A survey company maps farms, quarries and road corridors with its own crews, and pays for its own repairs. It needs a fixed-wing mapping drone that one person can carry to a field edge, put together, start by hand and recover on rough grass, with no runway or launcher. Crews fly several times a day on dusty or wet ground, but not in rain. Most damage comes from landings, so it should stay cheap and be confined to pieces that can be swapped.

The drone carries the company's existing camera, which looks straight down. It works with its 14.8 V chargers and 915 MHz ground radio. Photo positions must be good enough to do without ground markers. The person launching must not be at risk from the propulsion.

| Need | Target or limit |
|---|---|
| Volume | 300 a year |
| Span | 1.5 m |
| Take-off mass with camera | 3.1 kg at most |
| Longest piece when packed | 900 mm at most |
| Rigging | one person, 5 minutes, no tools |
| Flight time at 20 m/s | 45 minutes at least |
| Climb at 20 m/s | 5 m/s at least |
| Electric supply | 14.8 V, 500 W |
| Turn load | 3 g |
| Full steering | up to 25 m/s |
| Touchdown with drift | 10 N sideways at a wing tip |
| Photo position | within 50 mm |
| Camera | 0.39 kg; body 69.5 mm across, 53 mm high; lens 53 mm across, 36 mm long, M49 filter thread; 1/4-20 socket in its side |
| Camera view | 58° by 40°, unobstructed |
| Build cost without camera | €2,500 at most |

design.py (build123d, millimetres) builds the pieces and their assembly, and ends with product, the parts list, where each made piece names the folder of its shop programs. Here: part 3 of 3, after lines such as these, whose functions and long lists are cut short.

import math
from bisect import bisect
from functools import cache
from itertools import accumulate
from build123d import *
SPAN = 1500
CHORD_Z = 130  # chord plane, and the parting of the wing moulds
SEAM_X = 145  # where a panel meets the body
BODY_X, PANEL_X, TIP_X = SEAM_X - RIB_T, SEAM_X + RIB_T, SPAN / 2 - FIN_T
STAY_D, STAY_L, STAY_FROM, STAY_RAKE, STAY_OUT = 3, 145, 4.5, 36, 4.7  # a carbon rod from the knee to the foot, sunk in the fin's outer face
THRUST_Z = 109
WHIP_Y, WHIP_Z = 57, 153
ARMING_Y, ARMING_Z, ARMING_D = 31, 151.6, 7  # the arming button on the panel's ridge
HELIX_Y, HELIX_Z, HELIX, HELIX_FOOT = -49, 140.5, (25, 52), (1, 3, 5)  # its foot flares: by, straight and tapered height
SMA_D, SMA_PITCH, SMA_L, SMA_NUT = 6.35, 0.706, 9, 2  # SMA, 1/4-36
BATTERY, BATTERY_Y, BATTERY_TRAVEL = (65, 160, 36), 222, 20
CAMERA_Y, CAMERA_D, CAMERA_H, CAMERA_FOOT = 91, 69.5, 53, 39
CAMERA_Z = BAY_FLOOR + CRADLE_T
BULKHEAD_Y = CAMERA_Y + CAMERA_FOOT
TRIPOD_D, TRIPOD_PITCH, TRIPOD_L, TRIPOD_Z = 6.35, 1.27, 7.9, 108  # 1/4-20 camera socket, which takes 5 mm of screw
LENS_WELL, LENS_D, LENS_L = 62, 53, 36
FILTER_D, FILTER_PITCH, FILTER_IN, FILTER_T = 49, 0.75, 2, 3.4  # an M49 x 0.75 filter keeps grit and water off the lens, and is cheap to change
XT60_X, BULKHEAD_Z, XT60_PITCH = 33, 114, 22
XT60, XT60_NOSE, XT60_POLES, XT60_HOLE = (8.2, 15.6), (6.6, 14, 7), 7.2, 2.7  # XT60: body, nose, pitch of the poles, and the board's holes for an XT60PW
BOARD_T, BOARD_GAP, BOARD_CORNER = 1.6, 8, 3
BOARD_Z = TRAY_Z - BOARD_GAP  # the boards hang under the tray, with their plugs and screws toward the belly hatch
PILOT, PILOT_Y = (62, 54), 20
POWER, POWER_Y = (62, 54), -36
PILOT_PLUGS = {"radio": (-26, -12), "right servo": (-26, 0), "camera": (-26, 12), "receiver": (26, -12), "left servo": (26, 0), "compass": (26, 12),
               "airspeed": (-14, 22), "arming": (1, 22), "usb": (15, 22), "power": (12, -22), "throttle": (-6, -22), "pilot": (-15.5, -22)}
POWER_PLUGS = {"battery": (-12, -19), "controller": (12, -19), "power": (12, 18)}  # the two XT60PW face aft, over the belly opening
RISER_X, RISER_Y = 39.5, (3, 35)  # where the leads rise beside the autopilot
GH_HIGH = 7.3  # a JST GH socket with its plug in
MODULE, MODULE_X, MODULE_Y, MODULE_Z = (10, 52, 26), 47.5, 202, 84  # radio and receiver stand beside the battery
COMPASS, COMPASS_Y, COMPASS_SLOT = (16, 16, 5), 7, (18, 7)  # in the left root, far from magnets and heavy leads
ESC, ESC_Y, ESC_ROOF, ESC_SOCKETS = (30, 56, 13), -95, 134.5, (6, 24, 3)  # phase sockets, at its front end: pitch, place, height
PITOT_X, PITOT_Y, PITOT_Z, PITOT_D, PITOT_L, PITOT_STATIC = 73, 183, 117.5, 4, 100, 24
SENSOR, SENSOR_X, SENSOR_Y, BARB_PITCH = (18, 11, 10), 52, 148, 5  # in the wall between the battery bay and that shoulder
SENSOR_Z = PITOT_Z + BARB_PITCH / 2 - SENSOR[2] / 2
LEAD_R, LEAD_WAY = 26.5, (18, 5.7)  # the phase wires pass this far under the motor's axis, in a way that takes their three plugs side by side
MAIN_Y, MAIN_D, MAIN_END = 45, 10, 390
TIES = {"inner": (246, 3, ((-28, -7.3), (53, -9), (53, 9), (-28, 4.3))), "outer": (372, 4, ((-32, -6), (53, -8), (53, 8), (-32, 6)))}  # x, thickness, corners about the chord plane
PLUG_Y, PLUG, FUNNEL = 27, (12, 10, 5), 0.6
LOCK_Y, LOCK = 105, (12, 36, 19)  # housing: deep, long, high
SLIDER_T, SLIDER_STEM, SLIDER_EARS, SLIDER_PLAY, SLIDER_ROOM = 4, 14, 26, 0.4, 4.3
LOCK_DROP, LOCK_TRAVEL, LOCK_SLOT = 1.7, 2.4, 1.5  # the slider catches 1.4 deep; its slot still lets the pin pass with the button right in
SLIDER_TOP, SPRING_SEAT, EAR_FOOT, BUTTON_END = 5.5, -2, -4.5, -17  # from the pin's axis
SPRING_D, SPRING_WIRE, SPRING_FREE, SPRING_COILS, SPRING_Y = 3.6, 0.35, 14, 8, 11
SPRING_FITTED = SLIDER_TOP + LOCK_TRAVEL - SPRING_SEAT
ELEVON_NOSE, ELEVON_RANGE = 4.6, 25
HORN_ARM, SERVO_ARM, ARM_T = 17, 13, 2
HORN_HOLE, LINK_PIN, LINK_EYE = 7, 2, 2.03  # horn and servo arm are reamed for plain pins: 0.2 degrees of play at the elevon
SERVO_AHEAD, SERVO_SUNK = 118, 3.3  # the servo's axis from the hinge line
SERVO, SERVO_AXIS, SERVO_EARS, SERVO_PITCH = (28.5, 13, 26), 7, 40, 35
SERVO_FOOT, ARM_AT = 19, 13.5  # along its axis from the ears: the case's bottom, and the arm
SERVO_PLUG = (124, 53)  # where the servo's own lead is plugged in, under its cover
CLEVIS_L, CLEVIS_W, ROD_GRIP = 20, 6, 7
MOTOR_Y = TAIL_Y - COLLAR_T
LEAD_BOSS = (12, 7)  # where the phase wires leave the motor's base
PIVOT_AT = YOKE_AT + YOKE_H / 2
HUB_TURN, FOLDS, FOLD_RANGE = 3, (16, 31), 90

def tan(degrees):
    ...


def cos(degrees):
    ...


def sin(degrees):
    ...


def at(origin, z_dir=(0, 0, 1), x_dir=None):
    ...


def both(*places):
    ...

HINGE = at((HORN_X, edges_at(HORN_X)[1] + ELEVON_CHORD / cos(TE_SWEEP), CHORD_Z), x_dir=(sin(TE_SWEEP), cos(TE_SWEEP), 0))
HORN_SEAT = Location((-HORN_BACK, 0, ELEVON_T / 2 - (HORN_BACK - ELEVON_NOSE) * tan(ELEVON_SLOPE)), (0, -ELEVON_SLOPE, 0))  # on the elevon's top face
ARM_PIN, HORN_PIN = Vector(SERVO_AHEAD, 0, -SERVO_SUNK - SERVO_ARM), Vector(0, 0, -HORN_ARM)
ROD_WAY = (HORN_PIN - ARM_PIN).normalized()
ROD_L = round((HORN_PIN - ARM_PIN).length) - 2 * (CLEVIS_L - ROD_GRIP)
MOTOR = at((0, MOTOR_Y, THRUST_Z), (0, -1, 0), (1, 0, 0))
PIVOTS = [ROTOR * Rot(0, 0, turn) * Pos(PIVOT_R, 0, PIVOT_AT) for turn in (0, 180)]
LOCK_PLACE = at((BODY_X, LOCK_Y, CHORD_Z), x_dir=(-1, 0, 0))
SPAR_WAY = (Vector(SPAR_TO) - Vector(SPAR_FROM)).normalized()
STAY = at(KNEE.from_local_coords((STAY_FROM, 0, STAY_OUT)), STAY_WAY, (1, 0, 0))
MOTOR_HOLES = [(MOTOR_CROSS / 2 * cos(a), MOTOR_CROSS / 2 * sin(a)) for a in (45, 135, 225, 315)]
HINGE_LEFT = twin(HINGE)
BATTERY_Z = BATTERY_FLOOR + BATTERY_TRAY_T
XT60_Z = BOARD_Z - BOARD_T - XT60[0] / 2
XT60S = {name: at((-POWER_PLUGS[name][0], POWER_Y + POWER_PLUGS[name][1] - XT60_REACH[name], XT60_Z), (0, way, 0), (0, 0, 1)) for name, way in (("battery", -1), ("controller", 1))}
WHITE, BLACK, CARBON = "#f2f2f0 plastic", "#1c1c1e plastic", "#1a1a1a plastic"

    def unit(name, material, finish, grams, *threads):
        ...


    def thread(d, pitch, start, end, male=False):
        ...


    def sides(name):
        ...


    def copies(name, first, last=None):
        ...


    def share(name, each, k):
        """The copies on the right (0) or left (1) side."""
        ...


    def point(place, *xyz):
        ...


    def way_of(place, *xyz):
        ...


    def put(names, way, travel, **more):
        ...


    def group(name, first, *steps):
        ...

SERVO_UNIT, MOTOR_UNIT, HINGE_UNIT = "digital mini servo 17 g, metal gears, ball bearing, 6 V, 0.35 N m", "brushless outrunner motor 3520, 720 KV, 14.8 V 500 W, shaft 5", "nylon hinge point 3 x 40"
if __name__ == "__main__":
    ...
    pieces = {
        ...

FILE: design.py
        "Clevis": unit("nylon clevis M2 x 20", "PA6-GF30", BLACK, 0.5, thread(2, 0.4, (CLEVIS_L, 0, 0), (CLEVIS_L - ROD_GRIP - 1.5, 0, 0))),
        "Motor stator": unit(MOTOR_UNIT, "aluminium and copper", "copper", 108, *(thread(3, 0.5, (x, y, 0), (x, y, -6)) for x, y in MOTOR_HOLES)),
        "Motor bearing": unit(MOTOR_UNIT, "steel", "steel", 2), "Motor bell": unit(MOTOR_UNIT, "steel and aluminium", "black anodised", 78),
        "Blade": unit("folding propeller blade 12 x 6.5, carbon-filled nylon, 8 mm shoulder", "PA6-GF30", "#26262a plastic", 8),
        "Battery": unit("lithium polymer battery pack 4S, 14.8 V, 10 Ah, with protection board and thermistor", "lithium polymer", "#27477a plastic", 820),
        "Strap": unit("non-slip hook-and-loop battery strap 20 x 250", "fabric", "black fabric", 3),
        "Camera": unit("mapping camera 20 MP with 21 mm lens and its own cell", "PC-ABS", BLACK, 390, thread(TRIPOD_D, TRIPOD_PITCH, (0, CAMERA_FOOT, TRIPOD_Z - CAMERA_Z), (0, CAMERA_FOOT - 6.5, TRIPOD_Z - CAMERA_Z)),
                       thread(FILTER_D, FILTER_PITCH, (0, 0, -LENS_L), (0, 0, 2 * FILTER_IN - LENS_L))),
        "Lens filter": unit(f"clear protective filter M{FILTER_D} x {FILTER_PITCH}", "glass", "clear", 11, thread(FILTER_D, FILTER_PITCH, (0, 0, 0), (0, 0, FILTER_IN), True)),
        "Camera screw": unit("camera screw 1/4-20 x 5/16", "stainless steel", "stainless steel", 4, thread(TRIPOD_D, TRIPOD_PITCH, (0, 0, 0), (0, 0, -TRIPOD_L), True)),
        "Battery socket": unit("XT60 panel plug, 60 A", "PA6", "yellow plastic", 5, *(thread(2.5, 0.45, (0, y, 0), (0, y, -3.5)) for y in (-XT60_PITCH / 2, XT60_PITCH / 2))),
        **{name: unit(kind, "PA6", "yellow plastic", 4) for name, kind in (
            ("Battery plug", "XT60 cable socket, 60 A"), ("Harness plug", "XT60 cable socket, 60 A"), ("Controller plug", "XT60 cable plug, 60 A"),
            ("Board inlet", "XT60PW-M board plug, 45 A"), ("Board outlet", "XT60PW-F board socket, 45 A"))},
        "Arming button": unit("momentary push button 7 mm with lamp, 24 V 0.1 A", "PA6", BLACK, 2, thread(ARMING_D, 0.75, (0, 0, 0), (0, 0, -7), True)),
        "Button nut": unit("panel nut M7 x 0.75", "brass", "nickel", 0.7, thread(ARMING_D, 0.75, (0, 0, 0), (0, 0, 2))),
        "Damper": unit("vibration damper 8 x 8, M3 in both ends", "silicone and brass", "#30309a plastic", 1, thread(3, 0.5, (0, 0, 0), (0, 0, 4)), thread(3, 0.5, (0, 0, BOARD_GAP), (0, 0, 4))),
        "Standoff": unit("tapped brass pillar M3 x 8", "brass", "brass", 1.4, thread(3, 0.5, (0, 0, 0), (0, 0, 4)), thread(3, 0.5, (0, 0, BOARD_GAP), (0, 0, 4))),
        "Speed controller": unit("brushless speed controller 60 A, 2 to 6 cells, with brake and 3.5 mm phase sockets", "aluminium and FR4", "#8a1f1f plastic", 58),
        "Radio": unit("telemetry radio module 915 MHz, 5 V, 1 W", "FR4 and tinplate", "steel", 15), "RTK receiver": unit("GNSS RTK receiver module L1/L2, 5 V 1 W", "FR4 and tinplate", "steel", 22),
        "Compass": unit("magnetometer module I2C, 5 V", "FR4", "#24508c plastic", 2), "Airspeed sensor": unit("differential pressure sensor module I2C, 5 V", "FR4", "grey plastic", 4),
        "Pitot tube": unit(f"pitot-static tube {PITOT_D} x {PITOT_L}", "aluminium", "aluminium", 3.5),
        "Antenna jack": unit("SMA bulkhead jack, right angle", "brass", "gold", 4, thread(SMA_D, SMA_PITCH, (0, 0, 0), (0, 0, SMA_L), True)),
        "Jack nut": unit("panel nut 1/4-36", "brass", "nickel", 0.4, thread(SMA_D, SMA_PITCH, (0, 0, 0), (0, 0, SMA_NUT))),
        "Helix antenna": unit("GNSS helix antenna L1/L2, SMA", "PC", "#2c2c2e plastic", 20, thread(SMA_D, SMA_PITCH, (0, 0, SMA_NUT + 0.5), (0, 0, SMA_L - 0.5))),
        "Whip antenna": unit("whip antenna 915 MHz, SMA", "steel", "grey plastic", 6, thread(SMA_D, SMA_PITCH, (0, 0, 0), (0, 0, 6.2))),
        # Blade screws are class 12.9: each bears 500 N at full speed. Machine screws without a lock nut go in with thread-locker.
        **{name: {"bought": size} for name, size in {
            "Magnet": "MAGNET 6x3", "Insert": "INSERT M3x4", "Push rod": f"ROD M2x{ROD_L}", "Horn screw": "ISO7045 M3x20", "Blade screw": "ISO4762 M3x20", "Horn nut": "ISO10511 M3",
            "Blade nut": "ISO10511 M3", "Cover screw": "TAPPING 2.2x6.5", "Servo screw": "TAPPING 2.2x6.5", "Clevis pin": f"ISO2338 {LINK_PIN}x{CLEVIS_W}", "Rod nut": "ISO4032 M2", "Firewall screw": "ISO7380 M3x8",
            "Motor screw": "ISO7380 M3x8", "Mount washer": "DIN137 M3", "Spinner washer": "DIN137 M3", "Spinner screw": "ISO7380 M3x10", "Hub washer": "ISO7089 M8", "Hub nut": "ISO10511 M8x1", "Socket screw": "ISO7045 M2.5x6",
            "Lock screw": "TAPPING 2.2x6.5", "Tray screw": "ISO7045 M3x5", "Board screw": "ISO7045 M3x5"}.items()},
    }
    pieces["Horn screw"]["finish"] = "brass"

    UPWARD, BENEATH, AFT, AHEAD = (0, 0, 1), (0, 0, -1), (0, -1, 0), (0, 1, 0)
    bodies, joints, stops, loops, springs, drives, wing_steps = {"frame": ["Lower body-1"]}, [], [], [], [], [], []
    # magnets: four under and four over each seat
    hatch_under, panel_under, belly_under, hatch_over, panel_over, belly_over = (copies("Magnet", k, k + 3) for k in range(1, 24, 4))
    joins = [[name, "Lower body-1", "glue"] for name in (
        "Upper body-1", "Tail collar-1", "Battery tray-1", "Avionics tray-1", "Camera cradle-1", "Main body sleeve-1", "Rear body sleeve-1",
        "Pitot tube-1", *copies("Root rib", 1, 2), *copies("Lock housing", 1, 2), *hatch_under, *belly_over)]
    joins += [[name, "Upper body-1", "glue"] for name in ("Tail collar-1", "Antenna plate-1", *copies("Root rib", 1, 2), *panel_under)]
    joins += [[name, cover, "glue"] for cover, names in (("Battery hatch-1", hatch_over), ("Top panel-1", panel_over), ("Belly hatch-1", belly_under)) for name in names]
    joins += [[a, b, "magnet"] for a, b in zip(panel_under + belly_under, panel_over + belly_over)]
    joins += [[name, "Avionics tray-1", "glue"] for name in copies("Tray screw", 1, 8)]  # they serve as studs: dampers and pillars unscrew from beneath
    joins += [[name, "Lower body-1", "glue"] for name in ("Radio-1", "RTK receiver-1", "Compass-1", "Airspeed sensor-1")]  # foam tape, which peels off
    joins += [[name, "Lower body-1", "glue"] for name in ("Belly skid-1", "Tail skid-1")]  # double-sided cloth tape, which peels off when they are worn
    joins.append(["Speed controller-1", "Upper body-1", "glue"])  # hook-and-loop tape
    joins += [[name, "Tail collar-1", "press"] for name in copies("Insert", 1, 4)]  # knurled, and melted in
    joins += [[name, other, "tie"] for name in copies("Strap", 1, 2) for other in ("Battery-1", "Battery tray-1")]  # closed by hook and loop
    joins += [[name, "Power board-1", "solder"] for name in ("Board inlet-1", "Board outlet-1")]
    joins += [[f"{a}-1", f"{b}-1", "press"] for a, b in (("Battery plug", "Battery socket"), ("Harness plug", "Board inlet"), ("Controller plug", "Board outlet"))]  # held by their sprung contacts, and pulled by hand
    joins.append(["Collet-1", "Motor bell-1", "clamp"])  # shut by a cone and a nut, not by a screw across the slit; it holds over 2 N m
    bodies["hatch"] = ["Battery hatch-1", *hatch_over]
    joints.append({"name": "hatch", "type": "slide", "on": "frame", "moves": "hatch", "at": [0, BATTERY_Y, CHORD_Z], "axis": UPWARD, "range": [0, 60], "loose": True, "holds_by": [hatch_over[0], hatch_under[0]]})

    for k, (side, s, line) in enumerate((("right", 1, HINGE), ("left", -1, HINGE_LEFT))):
        n, name = k + 1, side.capitalize()
        panel, elevon, frame, cover, panel_rib = f"{name} wing-1", f"{name} elevon-1", f"{name} servo frame-1", f"{name} servo cover-1", f"Root rib-{n + 2}"
        forks, tongues, out = share("Hinge fork", 4, k), share("Hinge tongue", 4, k), (s, 0, 0)
        axis, back, inboard, normal = way_of(line, 0, -1, 0), way_of(line, -1, 0, 0), way_of(line, 0, s, 0), way_of(line * HORN_SEAT, 0, 0, 1)
        outboard, to_horn = [-v for v in inboard], way_of(line, *ROD_WAY)
        main, rear, spar_n, inner, outer, knee, fin = f"Main wing sleeve-{n}", f"Rear wing sleeve-{n}", f"Spar-{n}", f"{name} inner rib-1", f"Outer rib-{n}", f"{name} fin knee-1", f"{name} fin-1"
        along_spar, down_stay, pins = way_of(both(at((0, 0, 0), SPAR_WAY))[k], 0, 0, 1), way_of(STAY, 0, 0, 1), share("Clevis pin", 2, k)
        bonded = [main, rear, spar_n, inner, outer, frame, f"{name} wing cover-1", panel_rib, f"Edge strip-{n}", fin, f"Root plug-{n}", f"Servo plug-{n}", f"Lock pin-{n}", *forks]
        bodies[f"{side} wing"] = [panel, *bonded, knee, f"Fin stay-{n}", f"Fin guard-{n}", f"Servo socket-{n}", cover, f"Servo-{n}", *share("Cover screw", 4, k), *share("Servo screw", 2, k)]
        bodies[f"{side} elevon"] = [elevon, *tongues, f"Torque tube-{n}", f"Elevon horn-{n}", f"Horn washer-{n}", f"Horn screw-{n}", f"Horn nut-{n}"]
        bodies[f"{side} servo arm"] = [f"Servo arm-{n}"]
        bodies[f"{side} push rod"] = [f"Push rod-{n}", *(c for part in ("Clevis", "Clevis pin", "Rod nut") for c in share(part, 2, k))]
        bodies[f"{side} lock"] = [f"Lock slider-{n}"]
        joins += [[c, panel, "glue"] for c in bonded] + [[c, elevon, "glue"] for c in tongues]
        joins += [[a, b, "glue"] for a, b in (
            (inner, main), (inner, rear), (inner, spar_n), (outer, main), (outer, spar_n), (knee, spar_n), (knee, fin), (f"Fin stay-{n}", knee), (f"Fin stay-{n}", fin),
            (f"Lock housing-{n}", f"Root rib-{n}"), (f"Lock pin-{n}", panel_rib), (f"Torque tube-{n}", elevon), (f"Elevon horn-{n}", elevon), (f"Elevon horn-{n}", f"Torque tube-{n}"))]
        joins += [[a, b, "press"] for a, b in zip(pins, share("Clevis", 2, k))]
        joins.append([f"Servo socket-{n}", f"Servo plug-{n}", "press"])  # held by its sprung contacts, and pulled by hand
        joins.append([f"Fin guard-{n}", fin, "glue"])  # double-sided cloth tape, as on the skids
        joints += [
            {"name": f"{side} lock", "type": "slide", "on": "frame", "moves": f"{side} lock", "at": [s * (BODY_X - SLIDER_ROOM / 2), LOCK_Y, CHORD_Z], "axis": UPWARD, "range": [0, LOCK_TRAVEL]},
            {"name": f"{side} wing", "type": "slide", "on": "frame", "moves": f"{side} wing", "at": [s * SEAM_X, MAIN_Y, CHORD_Z], "axis": out, "range": [0, MAIN_END - SEAM_X + 10],
             "comes_out": True, "after": {f"{side} lock": LOCK_TRAVEL}, "holds_by": [f"Lock slider-{n}", f"Lock pin-{n}"]},
            {"name": f"{side} elevon", "type": "hinge", "on": f"{side} wing", "moves": f"{side} elevon", "at": point(line, 0, 0, 0), "axis": axis, "range": [-ELEVON_RANGE, ELEVON_RANGE]},
            {"name": f"{side} servo arm", "type": "hinge", "on": f"{side} wing", "moves": f"{side} servo arm", "at": point(line, SERVO_AHEAD, 0, -SERVO_SUNK), "axis": axis},
            {"name": f"{side} push rod", "type": "hinge", "on": f"{side} servo arm", "moves": f"{side} push rod", "at": point(line, *ARM_PIN), "axis": axis}]
        loops.append({"between": [f"{side} push rod", f"{side} elevon"], "at": point(line, *HORN_PIN), "axis": axis})
        stops += [{"joint": f"{side} lock", "at": end, "between": [f"Lock slider-{n}", other]} for end, other in ((0, f"Lock screw-{2 * n}"), (LOCK_TRAVEL, f"Lock housing-{n}"))]
        stops.append({"joint": f"{side} wing", "at": 0, "between": [panel_rib, f"Root rib-{n}"]})
        lock = both(LOCK_PLACE)[k] * Pos(SLIDER_ROOM / 2, 0, SPRING_SEAT)
        springs += [{"copy": c, "from": [f"{side} lock", point(lock, 0, y, 0)], "to": ["frame", point(lock, 0, y, SPRING_FITTED)]} for c, y in zip(share("Lock spring", 2, k), (-SPRING_Y, SPRING_Y))]
        gearing = HORN_ARM / SERVO_ARM  # the servo stalls at 0.35 N m, bears a third of that for good, and turns 60 degrees in 0.13 s; the air asks 0.14 N m at 25 m/s and full throw
        drives.append({"joint": f"{side} elevon", "by": [f"Servo-{n}", f"Servo arm-{n}"], "rated": round(0.35 / 3 * gearing, 2), "peak": round(0.35 * gearing, 2), "speed": round(60 / 0.13 / gearing)})
        wing_steps += [
            group(f"{side} elevon", elevon, put(f"Torque tube-{n}", BENEATH, 10), put(f"Elevon horn-{n}", [-v for v in normal], 20), put(f"Horn washer-{n}", normal, 10), put(f"Horn screw-{n}", normal, 25),
                  put(f"Horn nut-{n}", [-v for v in normal], 15), *(put([f, t], [-v for v in back], 25) for f, t in zip(forks, tongues))),
            group(f"{side} servo", cover, put([f"Servo-{n}", f"Servo arm-{n}"], UPWARD, 30), put(share("Servo screw", 2, k), outboard, 12)),
            group(f"{side} rod", f"Push rod-{n}", *(put(c, way, 12) for part in ("Rod nut", "Clevis") for c, way in zip(share(part, 2, k), ([-v for v in to_horn], to_horn)))),
            group(f"{side} spars", main, put(inner, out, MAIN_END - TIES["inner"][0] + 10), put(outer, out, 30), put(rear, (-s, 0, 0), 30), put(spar_n, along_spar, 150), put(knee, along_spar, 30)),
            group(f"{side} panel", panel, put(f"@{side} spars", BENEATH, 30), put([f"Root plug-{n}", f"Servo plug-{n}", f"Lock pin-{n}"], BENEATH, 30),
                  put(f"{name} wing cover-1", BENEATH, 25), put(frame, BENEATH, 20), put(panel_rib, (-s, 0, 0), 25), put(f"Edge strip-{n}", AHEAD, 15),
                  put(fin, out, 15), put(f"Fin stay-{n}", down_stay, STAY_L + 15), put(f"Fin guard-{n}", (-s, 0, 0), 15),
                  put(f"@{side} elevon", back, 30), {"put": [f"Servo socket-{n}"], "path": [way_of(line, 0, -7 * s, 0), [0, 0, -25]]},
                  put(f"@{side} servo", BENEATH, 30), put(share("Cover screw", 4, k), BENEATH, 12), put(f"@{side} rod", BENEATH, 20), put(pins, inboard, 8)),
            put(f"@{side} panel", out, MAIN_END - SEAM_X + 10, aside={f"Lock slider-{n}": [0, 0, LOCK_DROP]})]

    bodies["rotor"] = ["Motor bell-1", "Collet-1", "Backplate-1", "Yoke-1", "Hub washer-1", "Hub nut-1", "Spinner-1", "Spinner washer-1", "Spinner screw-1", *copies("Blade screw", 1, 2), *copies("Blade nut", 1, 2)]
    joints.append({"name": "propeller", "type": "hinge", "on": "frame", "moves": "rotor", "at": point(MOTOR, 0, 0, 0), "axis": AHEAD})
    # 720 rpm/V at 33.8 A, where the autopilot holds the draw to 500 W; 22 N of thrust standing and 12 N at 20 m/s, where the drag is 3 N. No holding brake: the controller shorts the phases.
    drives.append({"joint": "propeller", "by": ["Motor stator-1", "Motor bell-1"], "rated": 0.45, "peak": 0.45, "speed": 9000 * 6, "brake": False})
    for n, (side, place, fold) in enumerate(zip(("right", "left"), PIVOTS, FOLDS), 1):
        bodies[f"{side} blade"] = [f"Blade-{n}"]
        joints.append({"name": f"{side} blade", "type": "hinge", "on": "rotor", "moves": f"{side} blade", "at": point(place, 0, 0, 0), "axis": way_of(place, 0, -1, 0), "range": [-fold, FOLD_RANGE - fold], "holds_by": "load"})
        stops += [{"joint": f"{side} blade", "at": -fold, "between": [f"Blade-{n}", "Yoke-1"]}, {"joint": f"{side} blade", "at": FOLD_RANGE - fold, "between": [f"Blade-{n}", "Spinner-1"]}]

    order = [
        {"put": ["Lower body-1"]},
        group("tray", "Avionics tray-1", put(copies("Tray screw", 1, 8), UPWARD, 10), put([*copies("Damper", 1, 4), *copies("Standoff", 1, 4)], BENEATH, 10)),
        put("@tray", UPWARD, 45),
        group("cradle", "Camera cradle-1", put("Battery socket-1", AFT, 15), put(copies("Socket screw", 1, 2), AHEAD, 10)),
        put("Battery tray-1", UPWARD, 75), put("@cradle", UPWARD, 60), put(["Pitot tube-1", *hatch_under], UPWARD, 55), put(belly_over, BENEATH, 45),
        put(["Main body sleeve-1", "Rear body sleeve-1", *copies("Root socket", 1, 2), *copies("Lock housing", 1, 2)], UPWARD, 25),
        group("back", "Upper body-1", put(panel_under, UPWARD, 15)), put("@back", UPWARD, 50),
        *(step for k, s in enumerate((1, -1)) for step in (put(f"Root rib-{k + 1}", (s, 0, 0), 10), put(share("Lock spring", 2, k), BENEATH, 30), put(f"Lock slider-{k + 1}", BENEATH, 30),
                                                           put(share("Lock screw", 2, k), (s, 0, 0), 15))),
        group("antenna seat", "Antenna plate-1", put("Antenna jack-1", BENEATH, 12), put("Jack nut-1", UPWARD, 10)), put("@antenna seat", UPWARD, 20),
        put(["Belly skid-1", "Tail skid-1"], BENEATH, 30),
        group("collar", "Tail collar-1", put(copies("Insert", 1, 4), AFT, 8)), put("@collar", AFT, 80),
        # The body is bonded now. What is fitted to it from here on is plugged in, and comes off again in the reverse order.
        put("Helix antenna-1", UPWARD, 12),
        group("motor", "Firewall-1", put(["Motor stator-1", *copies("Motor bearing", 1, 2), "Motor bell-1"], AHEAD, 25), put(copies("Mount washer", 5, 8), AFT, 5),
              put(copies("Motor screw", 1, 4), AFT, 10)),
        put("@motor", AFT, 55), put(copies("Mount washer", 1, 4), AFT, 5), put(copies("Firewall screw", 1, 4), AFT, 10),
        # The phase wires reach down to the belly opening, and are plugged into the controller there before it goes up into its seat.
        {"put": ["Speed controller-1"], "path": [[0, 0, -34], [0, 50, 0], [0, 0, -65]]},
        group("power board", "Power board-1", put(["Board inlet-1", "Board outlet-1"], BENEATH, 8)),
        put("Autopilot board-1", BENEATH, 60), put("@power board", BENEATH, 60), put(copies("Board screw", 1, 8), BENEATH, 50),
        {"put": ["Harness plug-1", "Controller plug-1"], "path": [[0, -8, 0], [0, 0, -40]]},
        *({"put": [name], "path": [[-8 * s, 0, 0], [0, 0, 65]]} for name, s in (("Radio-1", 1), ("RTK receiver-1", -1))),
        put("Compass-1", (-1, 0, 0), 25), {"put": ["Airspeed sensor-1"], "path": [[-20, 0, 0], [0, 0, 40]]},
        put("Collet-1", AFT, 20), put("Backplate-1", AFT, 35),
        group("propeller", "Yoke-1", *(step for n, place in enumerate(PIVOTS, 1) for step in (
            put(f"Blade-{n}", way_of(place, 1, 0, 0), 15), put(f"Blade screw-{n}", way_of(place, 0, -1, 0), 25), put(f"Blade nut-{n}", way_of(place, 0, 1, 0), 10)))),
        put("@propeller", AFT, 25), put("Hub washer-1", AFT, 12), put("Hub nut-1", AFT, 10), put("Spinner-1", AFT, 40), put("Spinner washer-1", AFT, 10), put("Spinner screw-1", AFT, 20),
        group("camera", "Camera-1", put("Lens filter-1", BENEATH, 6)), put("@camera", UPWARD, 115),
        put("Camera screw-1", AHEAD, 10), put("Battery-1", UPWARD, 85), {"put": copies("Strap", 1, 2), "in_place": "threaded"}, put("Battery plug-1", AHEAD, 10),
        group("top panel", "Top panel-1", put(panel_over, BENEATH, 8), put("Antenna jack-2", BENEATH, 15), put("Jack nut-2", UPWARD, 10), put("Whip antenna-1", UPWARD, 12),
              put("Arming button-1", UPWARD, 15), put("Button nut-1", BENEATH, 12)),
        put("@top panel", UPWARD, 20),
        group("hatch", "Battery hatch-1", put(hatch_over, BENEATH, 8)), put("@hatch", UPWARD, 50),
        group("belly hatch", "Belly hatch-1", put(belly_under, UPWARD, 8)), put("@belly hatch", BENEATH, 45),
        put(["Main joiner-1", "Rear joiner-1"], (1, 0, 0), MAIN_END + SEAM_X + 5),
        *wing_steps,
    ]

    def lead(d, finish, *corners, on="frame"):
        """Straight from corner to corner, with bends of more than three diameters."""
        corners = [Vector(c) for c in corners]
        ways = [(b - a).normalized() for a, b in zip(corners, corners[1:])]
        places = [(corners[0], ways[0])]
        for corner, a, b in zip(corners[1:], ways, ways[1:]):
            reach = 3.25 * d * tan(a.get_angle(b) / 2)
            places += [(corner - a * reach, a), (corner + b * reach, b)]
        return {"d": d, "finish": finish, "through": [[on, [round(v, 2) for v in p], [round(v, 4) for v in way]] for p, way in (*places, (corners[-1], ways[-1]))]}

    def plugged(name, d, plugs=PILOT_PLUGS, middle=PILOT_Y):
        """Down through the plug under a board, to the height at which a lead of this size has made its bend."""
        x, y = plugs[name]
        return [(-x, middle + y, BOARD_Z - BOARD_T), (-x, middle + y, level(d))]

    def level(d):
        return BOARD_Z - BOARD_T - GH_HIGH - 3.3 * d

    def from_module(s, y, z):
        """Out of the radio (1) or receiver (-1), and aft beside the battery and camera."""
        return [(s * (MODULE_X - MODULE[0] / 2), MODULE_Y + y, z), (s * LOW_LANE, MODULE_Y + y, z), (s * LOW_LANE, 69, z)]

    RED, DARK, GREY, COAX = "red rubber", "black rubber", "grey rubber", "brown rubber"
    ESC_FACE, ESC_FRONT, ESC_BACK, ESC_LEADS, PHASE_Y = ESC_ROOF - ESC[2] + 4, ESC_Y + ESC[1] / 2, ESC_Y - ESC[1] / 2, ESC_ROOF - 6.5, ESC_Y + ESC_SOCKETS[1]
    JACK_Z, SIDE_LANE, LOW_LANE, THIN, OVER, BATTERY_LEADS = HELIX_Z - 11, 41, 36.6, level(1.6), 114, BATTERY_Z + BATTERY[2] + 4

    # 14.8 V, 33.8 A (the autopilot cuts the throttle back at 500 W): battery, XT60 plug (the isolator), 12 AWG harness, XT60 inlet of the power board, shunt and 60 A fuse, XT60 outlet, 60 A speed controller, three plugged 14 AWG phases, motor.
    #   The controller commutates without sensors, brakes the propeller, and stops the motor when its throttle lead falls silent.
    #   The converters are fed ahead of that fuse, through one of 4 A: if the motor's fuse blows, the aircraft still steers.
    # 6 V, 3 A: converter on the power board, three poles of the power lead, autopilot board, latched servo leads, root plugs, servo plugs, the two servos (1.2 A each stalled; each has its own driver and potentiometer).
    # 5 V, 2 A: second converter, two poles of the power lead, autopilot board; from there radio, RTK receiver, compass and airspeed sensor, each by its own lead.
    # 3.3 V: regulator on the autopilot board for processor, gyroscope, accelerometer and barometer. Battery current and voltage come by the power lead.
    #   It is fed from the 5 V rail or from USB, each through a diode: USB powers nothing else, and the processor drives no lead until it sees the battery.
    # The arming button is momentary: the processor reads it, holds the state and lights the button. Only the throttle is gated, and its gate is shut at every power-up and reset;
    #   a press stops the motor, a lost button changes nothing, and the elevons always steer. The motor starts when the accelerometer has felt the throw and the hand is clear.
    # Firmware and logs pass by the autopilot's USB socket, which has a TVS array, and a pilot's receiver can be plugged in beside the throttle lead. The camera has its own cell; its lead is trigger and exposure mark.
    # The leads of the battery, the power board, the servos and the top panel lie in loops, so that these can be lifted and unplugged. The two clear ones are the pitot's hoses.
    cables = []
    for colour, s in ((RED, -1), (DARK, 1)):
        z, x, lane, top = BULKHEAD_Z + s * XT60_POLES / 2, -18 + 4 * s, 15.5 - 3.5 * s, BULKHEAD_Z + XT60_POLES / 2
        inlet, outlet = point(XT60S["battery"], 0, s * XT60_POLES / 2, 9), point(XT60S["controller"], 0, s * XT60_POLES / 2, -16)
        cables += [
            lead(4, colour, (x, BATTERY_Y - 6, BATTERY_LEADS), (x, 192 + 4 * s, BATTERY_LEADS), (XT60_X, 182 + 4 * s, z), (XT60_X, BULKHEAD_Y + 17.5, z)),
            lead(4, colour, (XT60_X, BULKHEAD_Y - 7, z), (XT60_X, 118, z), (SIDE_LANE, 104, z), (SIDE_LANE, 52, z), (lane, 8, z), (lane, -40, top), (lane, -98, top), (inlet[0], -98, XT60_Z), inlet),
            lead(4, colour, outlet, (outlet[0], ESC_BACK - 15, XT60_Z), (8 - lane, ESC_BACK - 15, ESC_LEADS), (8 - lane, ESC_BACK, ESC_LEADS))]
    for k, colour in ((-1, RED), (0, "yellow rubber"), (1, DARK)):
        x, low = k * ESC_SOCKETS[0], THRUST_Z - LEAD_R
        cables.append(lead(3.5, colour, (x, PHASE_Y, ESC_FACE - ESC_SOCKETS[2]), (x, PHASE_Y, 106), (k * 3.7, -116, 106), (k * 3.7, -116, low), (k * 3.7, MOTOR_Y + 1 + LEAD_BOSS[1], low)))
    for n, (side, s, line) in enumerate((("right", 1, HINGE), ("left", -1, HINGE_LEFT))):
        (x, y), side_y = SERVO_PLUG, ARM_AT + SERVO_FOOT - 6.5
        loop = ((SERVO_AHEAD + SERVO_AXIS - SERVO[0], side_y), (89, side_y), (89, 50), (104, 50), (104, 34.4), (x, 34.4), (x, y - PLUG[0]))
        hose = ((SENSOR_X + SENSOR[1] / 2 + 3, SENSOR_Y, 0), (71, SENSOR_Y, 0), (71, 110, 7), (93, 110, 7), (93, 136, 7), (PITOT_X, 156, 7), (PITOT_X, 169, 0), (PITOT_X, PITOT_Y - 5.5, 0))
        cables += [lead(2, GREY, *plugged(f"{side} servo", 2), (s * RISER_X, PILOT_Y, level(2)), (s * RISER_X, PILOT_Y, CHORD_Z), (s * 60, PLUG_Y, CHORD_Z), (s * (SEAM_X - PLUG[0]), PLUG_Y, CHORD_Z)),
                   lead(2, GREY, (s * (SEAM_X + PLUG[0]), PLUG_Y, CHORD_Z), (s * 389, PLUG_Y, CHORD_Z), point(line, x, s * (y + PLUG[0]), 0), on=f"{side} wing"),
                   lead(2, GREY, *(point(line, u, s * v, 0) for u, v in loop), on=f"{side} wing"),
                   lead(1.6, GREY, *from_module(s, 6, 90), (s * 21, 54, 90), (s * 21, 34, THIN), (s * 21, 18, THIN), *plugged(("radio", "receiver")[n], 1.6)[::-1]),
                   lead(3, "clear", *((u, v, PITOT_Z + n * BARB_PITCH + rise) for u, v, rise in hose))]
    camera_way, sensor_z = Vector(sin(30), -cos(30)), SENSOR_Z + SENSOR[2] / 2
    cables += [
        lead(2.4, GREY, *plugged("power", 2.4, POWER_PLUGS, POWER_Y), *plugged("power", 2.4)[::-1]),
        lead(1.6, GREY, *plugged("throttle", 1.6), (0, -30, THIN), (0, -65, THIN), (0, -65, 102), (0, -58, 112), (0, -58, ESC_LEADS), (0, ESC_FRONT, ESC_LEADS)),
        lead(1.6, GREY, *plugged("compass", 1.6), (-RISER_X, 32, THIN), (-RISER_X, 32, 126), (-62, COMPASS_Y, 126), (-100, COMPASS_Y, 129), (COMPASS[0] + 1 - BODY_X, COMPASS_Y, 129)),
        lead(1.6, GREY, *plugged("airspeed", 1.6), (16, 53, THIN), (LOW_LANE, 72, 86), (LOW_LANE, 124, 86), (40.5, SENSOR_Y, 86), (40.5, SENSOR_Y, sensor_z), (SENSOR_X - SENSOR[1] / 2, SENSOR_Y, sensor_z)),
        lead(1.6, GREY, *plugged("arming", 1.6), (-2, 53, THIN), (-2, 53, OVER), (-2, 8, OVER), (-2, 8, 126), (0, ARMING_Y, 126), (0, ARMING_Y, ARMING_Z - 11)),
        lead(1.6, GREY, *plugged("camera", 1.6), (RISER_X, 32, THIN), (RISER_X, 32, 121.5), *(Vector(0, CAMERA_Y, 121.5) + camera_way * (CAMERA_D / 2 + off) for off in (10, 0))),
        lead(1.8, COAX, *from_module(-1, -6, 93), (-30, 57, 93), (-30, 57, OVER), (-14, 30, OVER), (-14, -14, OVER), (-6, -30, 122), (0, -38, JACK_Z), (0, HELIX_Y + 4.5, JACK_Z)),
        lead(1.8, COAX, *from_module(1, -6, 93), (30, 57, 93), (30, 57, OVER), (8, 40, OVER), (8, 14, OVER), (8, 14, 127), (10, 29, 127), (10, 29, WHIP_Z - 11), (0, 45, WHIP_Z - 11), (0, WHIP_Y - 4.5, WHIP_Z - 11))]

    def elevons(right, left):
        return {"right elevon": right, "left elevon": left}

    product = {
        "name": "Flying-wing mapping drone, 1.5 m span",
        "yearly": 300,
        "pieces": pieces, "bodies": bodies, "joins": joins, "joints": joints, "stops": stops, "loops": loops, "springs": springs, "drives": drives, "cables": cables, "order": order,
        "tools": [{"on": "Camera cradle-1", "at": [0, CAMERA_Y, CAMERA_Z - LENS_L], "payload_kg": 0.4}],
        "balances": True,
        "show": [
            {"move": elevons(-ELEVON_RANGE, -ELEVON_RANGE), "seconds": 0.6},
            {"move": {"propeller": 360, "right blade": -FOLDS[0], "left blade": -FOLDS[1], **elevons(-12, -12)}, "seconds": 0.8},
            {"move": {"propeller": 1080, **elevons(ELEVON_RANGE, -ELEVON_RANGE)}, "seconds": 1, "steady": True},
            {"move": {"propeller": 1800, **elevons(-ELEVON_RANGE, ELEVON_RANGE)}, "seconds": 1, "steady": True},
            {"move": {"propeller": 2520, **elevons(15, 15)}, "seconds": 1, "steady": True},
            {"move": {"propeller": 2880, **elevons(0, 0)}, "seconds": 0.8},
            {"move": {"right blade": FOLD_RANGE - FOLDS[0], "left blade": FOLD_RANGE - FOLDS[1], **elevons(-20, -20)}, "seconds": 0.8},
        ],
        "spec": {"size": [SPAN, None, None], "grams": 1550 + pieces["Battery"]["grams"] + pieces["Camera"]["grams"], "volts": 14.8, "watts": 500,
                 "loads": [*({"on": f"{name}-1", "newtons": 40, "way": UPWARD, "at": [s * MAIN_END, 0, CHORD_Z]} for name, s in zip(sides("wing"), (1, -1))),  # lift in a 3 g turn
                           {"on": "Right wing-1", "newtons": 17, "way": UPWARD, "at": [548, -33, CHORD_Z]},  # the outer panel's share of it, where that acts
                           {"on": "Right fin-1", "newtons": 10, "way": (1, 0, 0), "at": point(STAY, 0, 0, STAY_L)},  # a touchdown with drift
                           {"on": "Yoke-1", "newtons": 22, "way": AHEAD, "at": point(MOTOR, 0, 0, PIVOT_AT)}]},  # standing thrust
    }
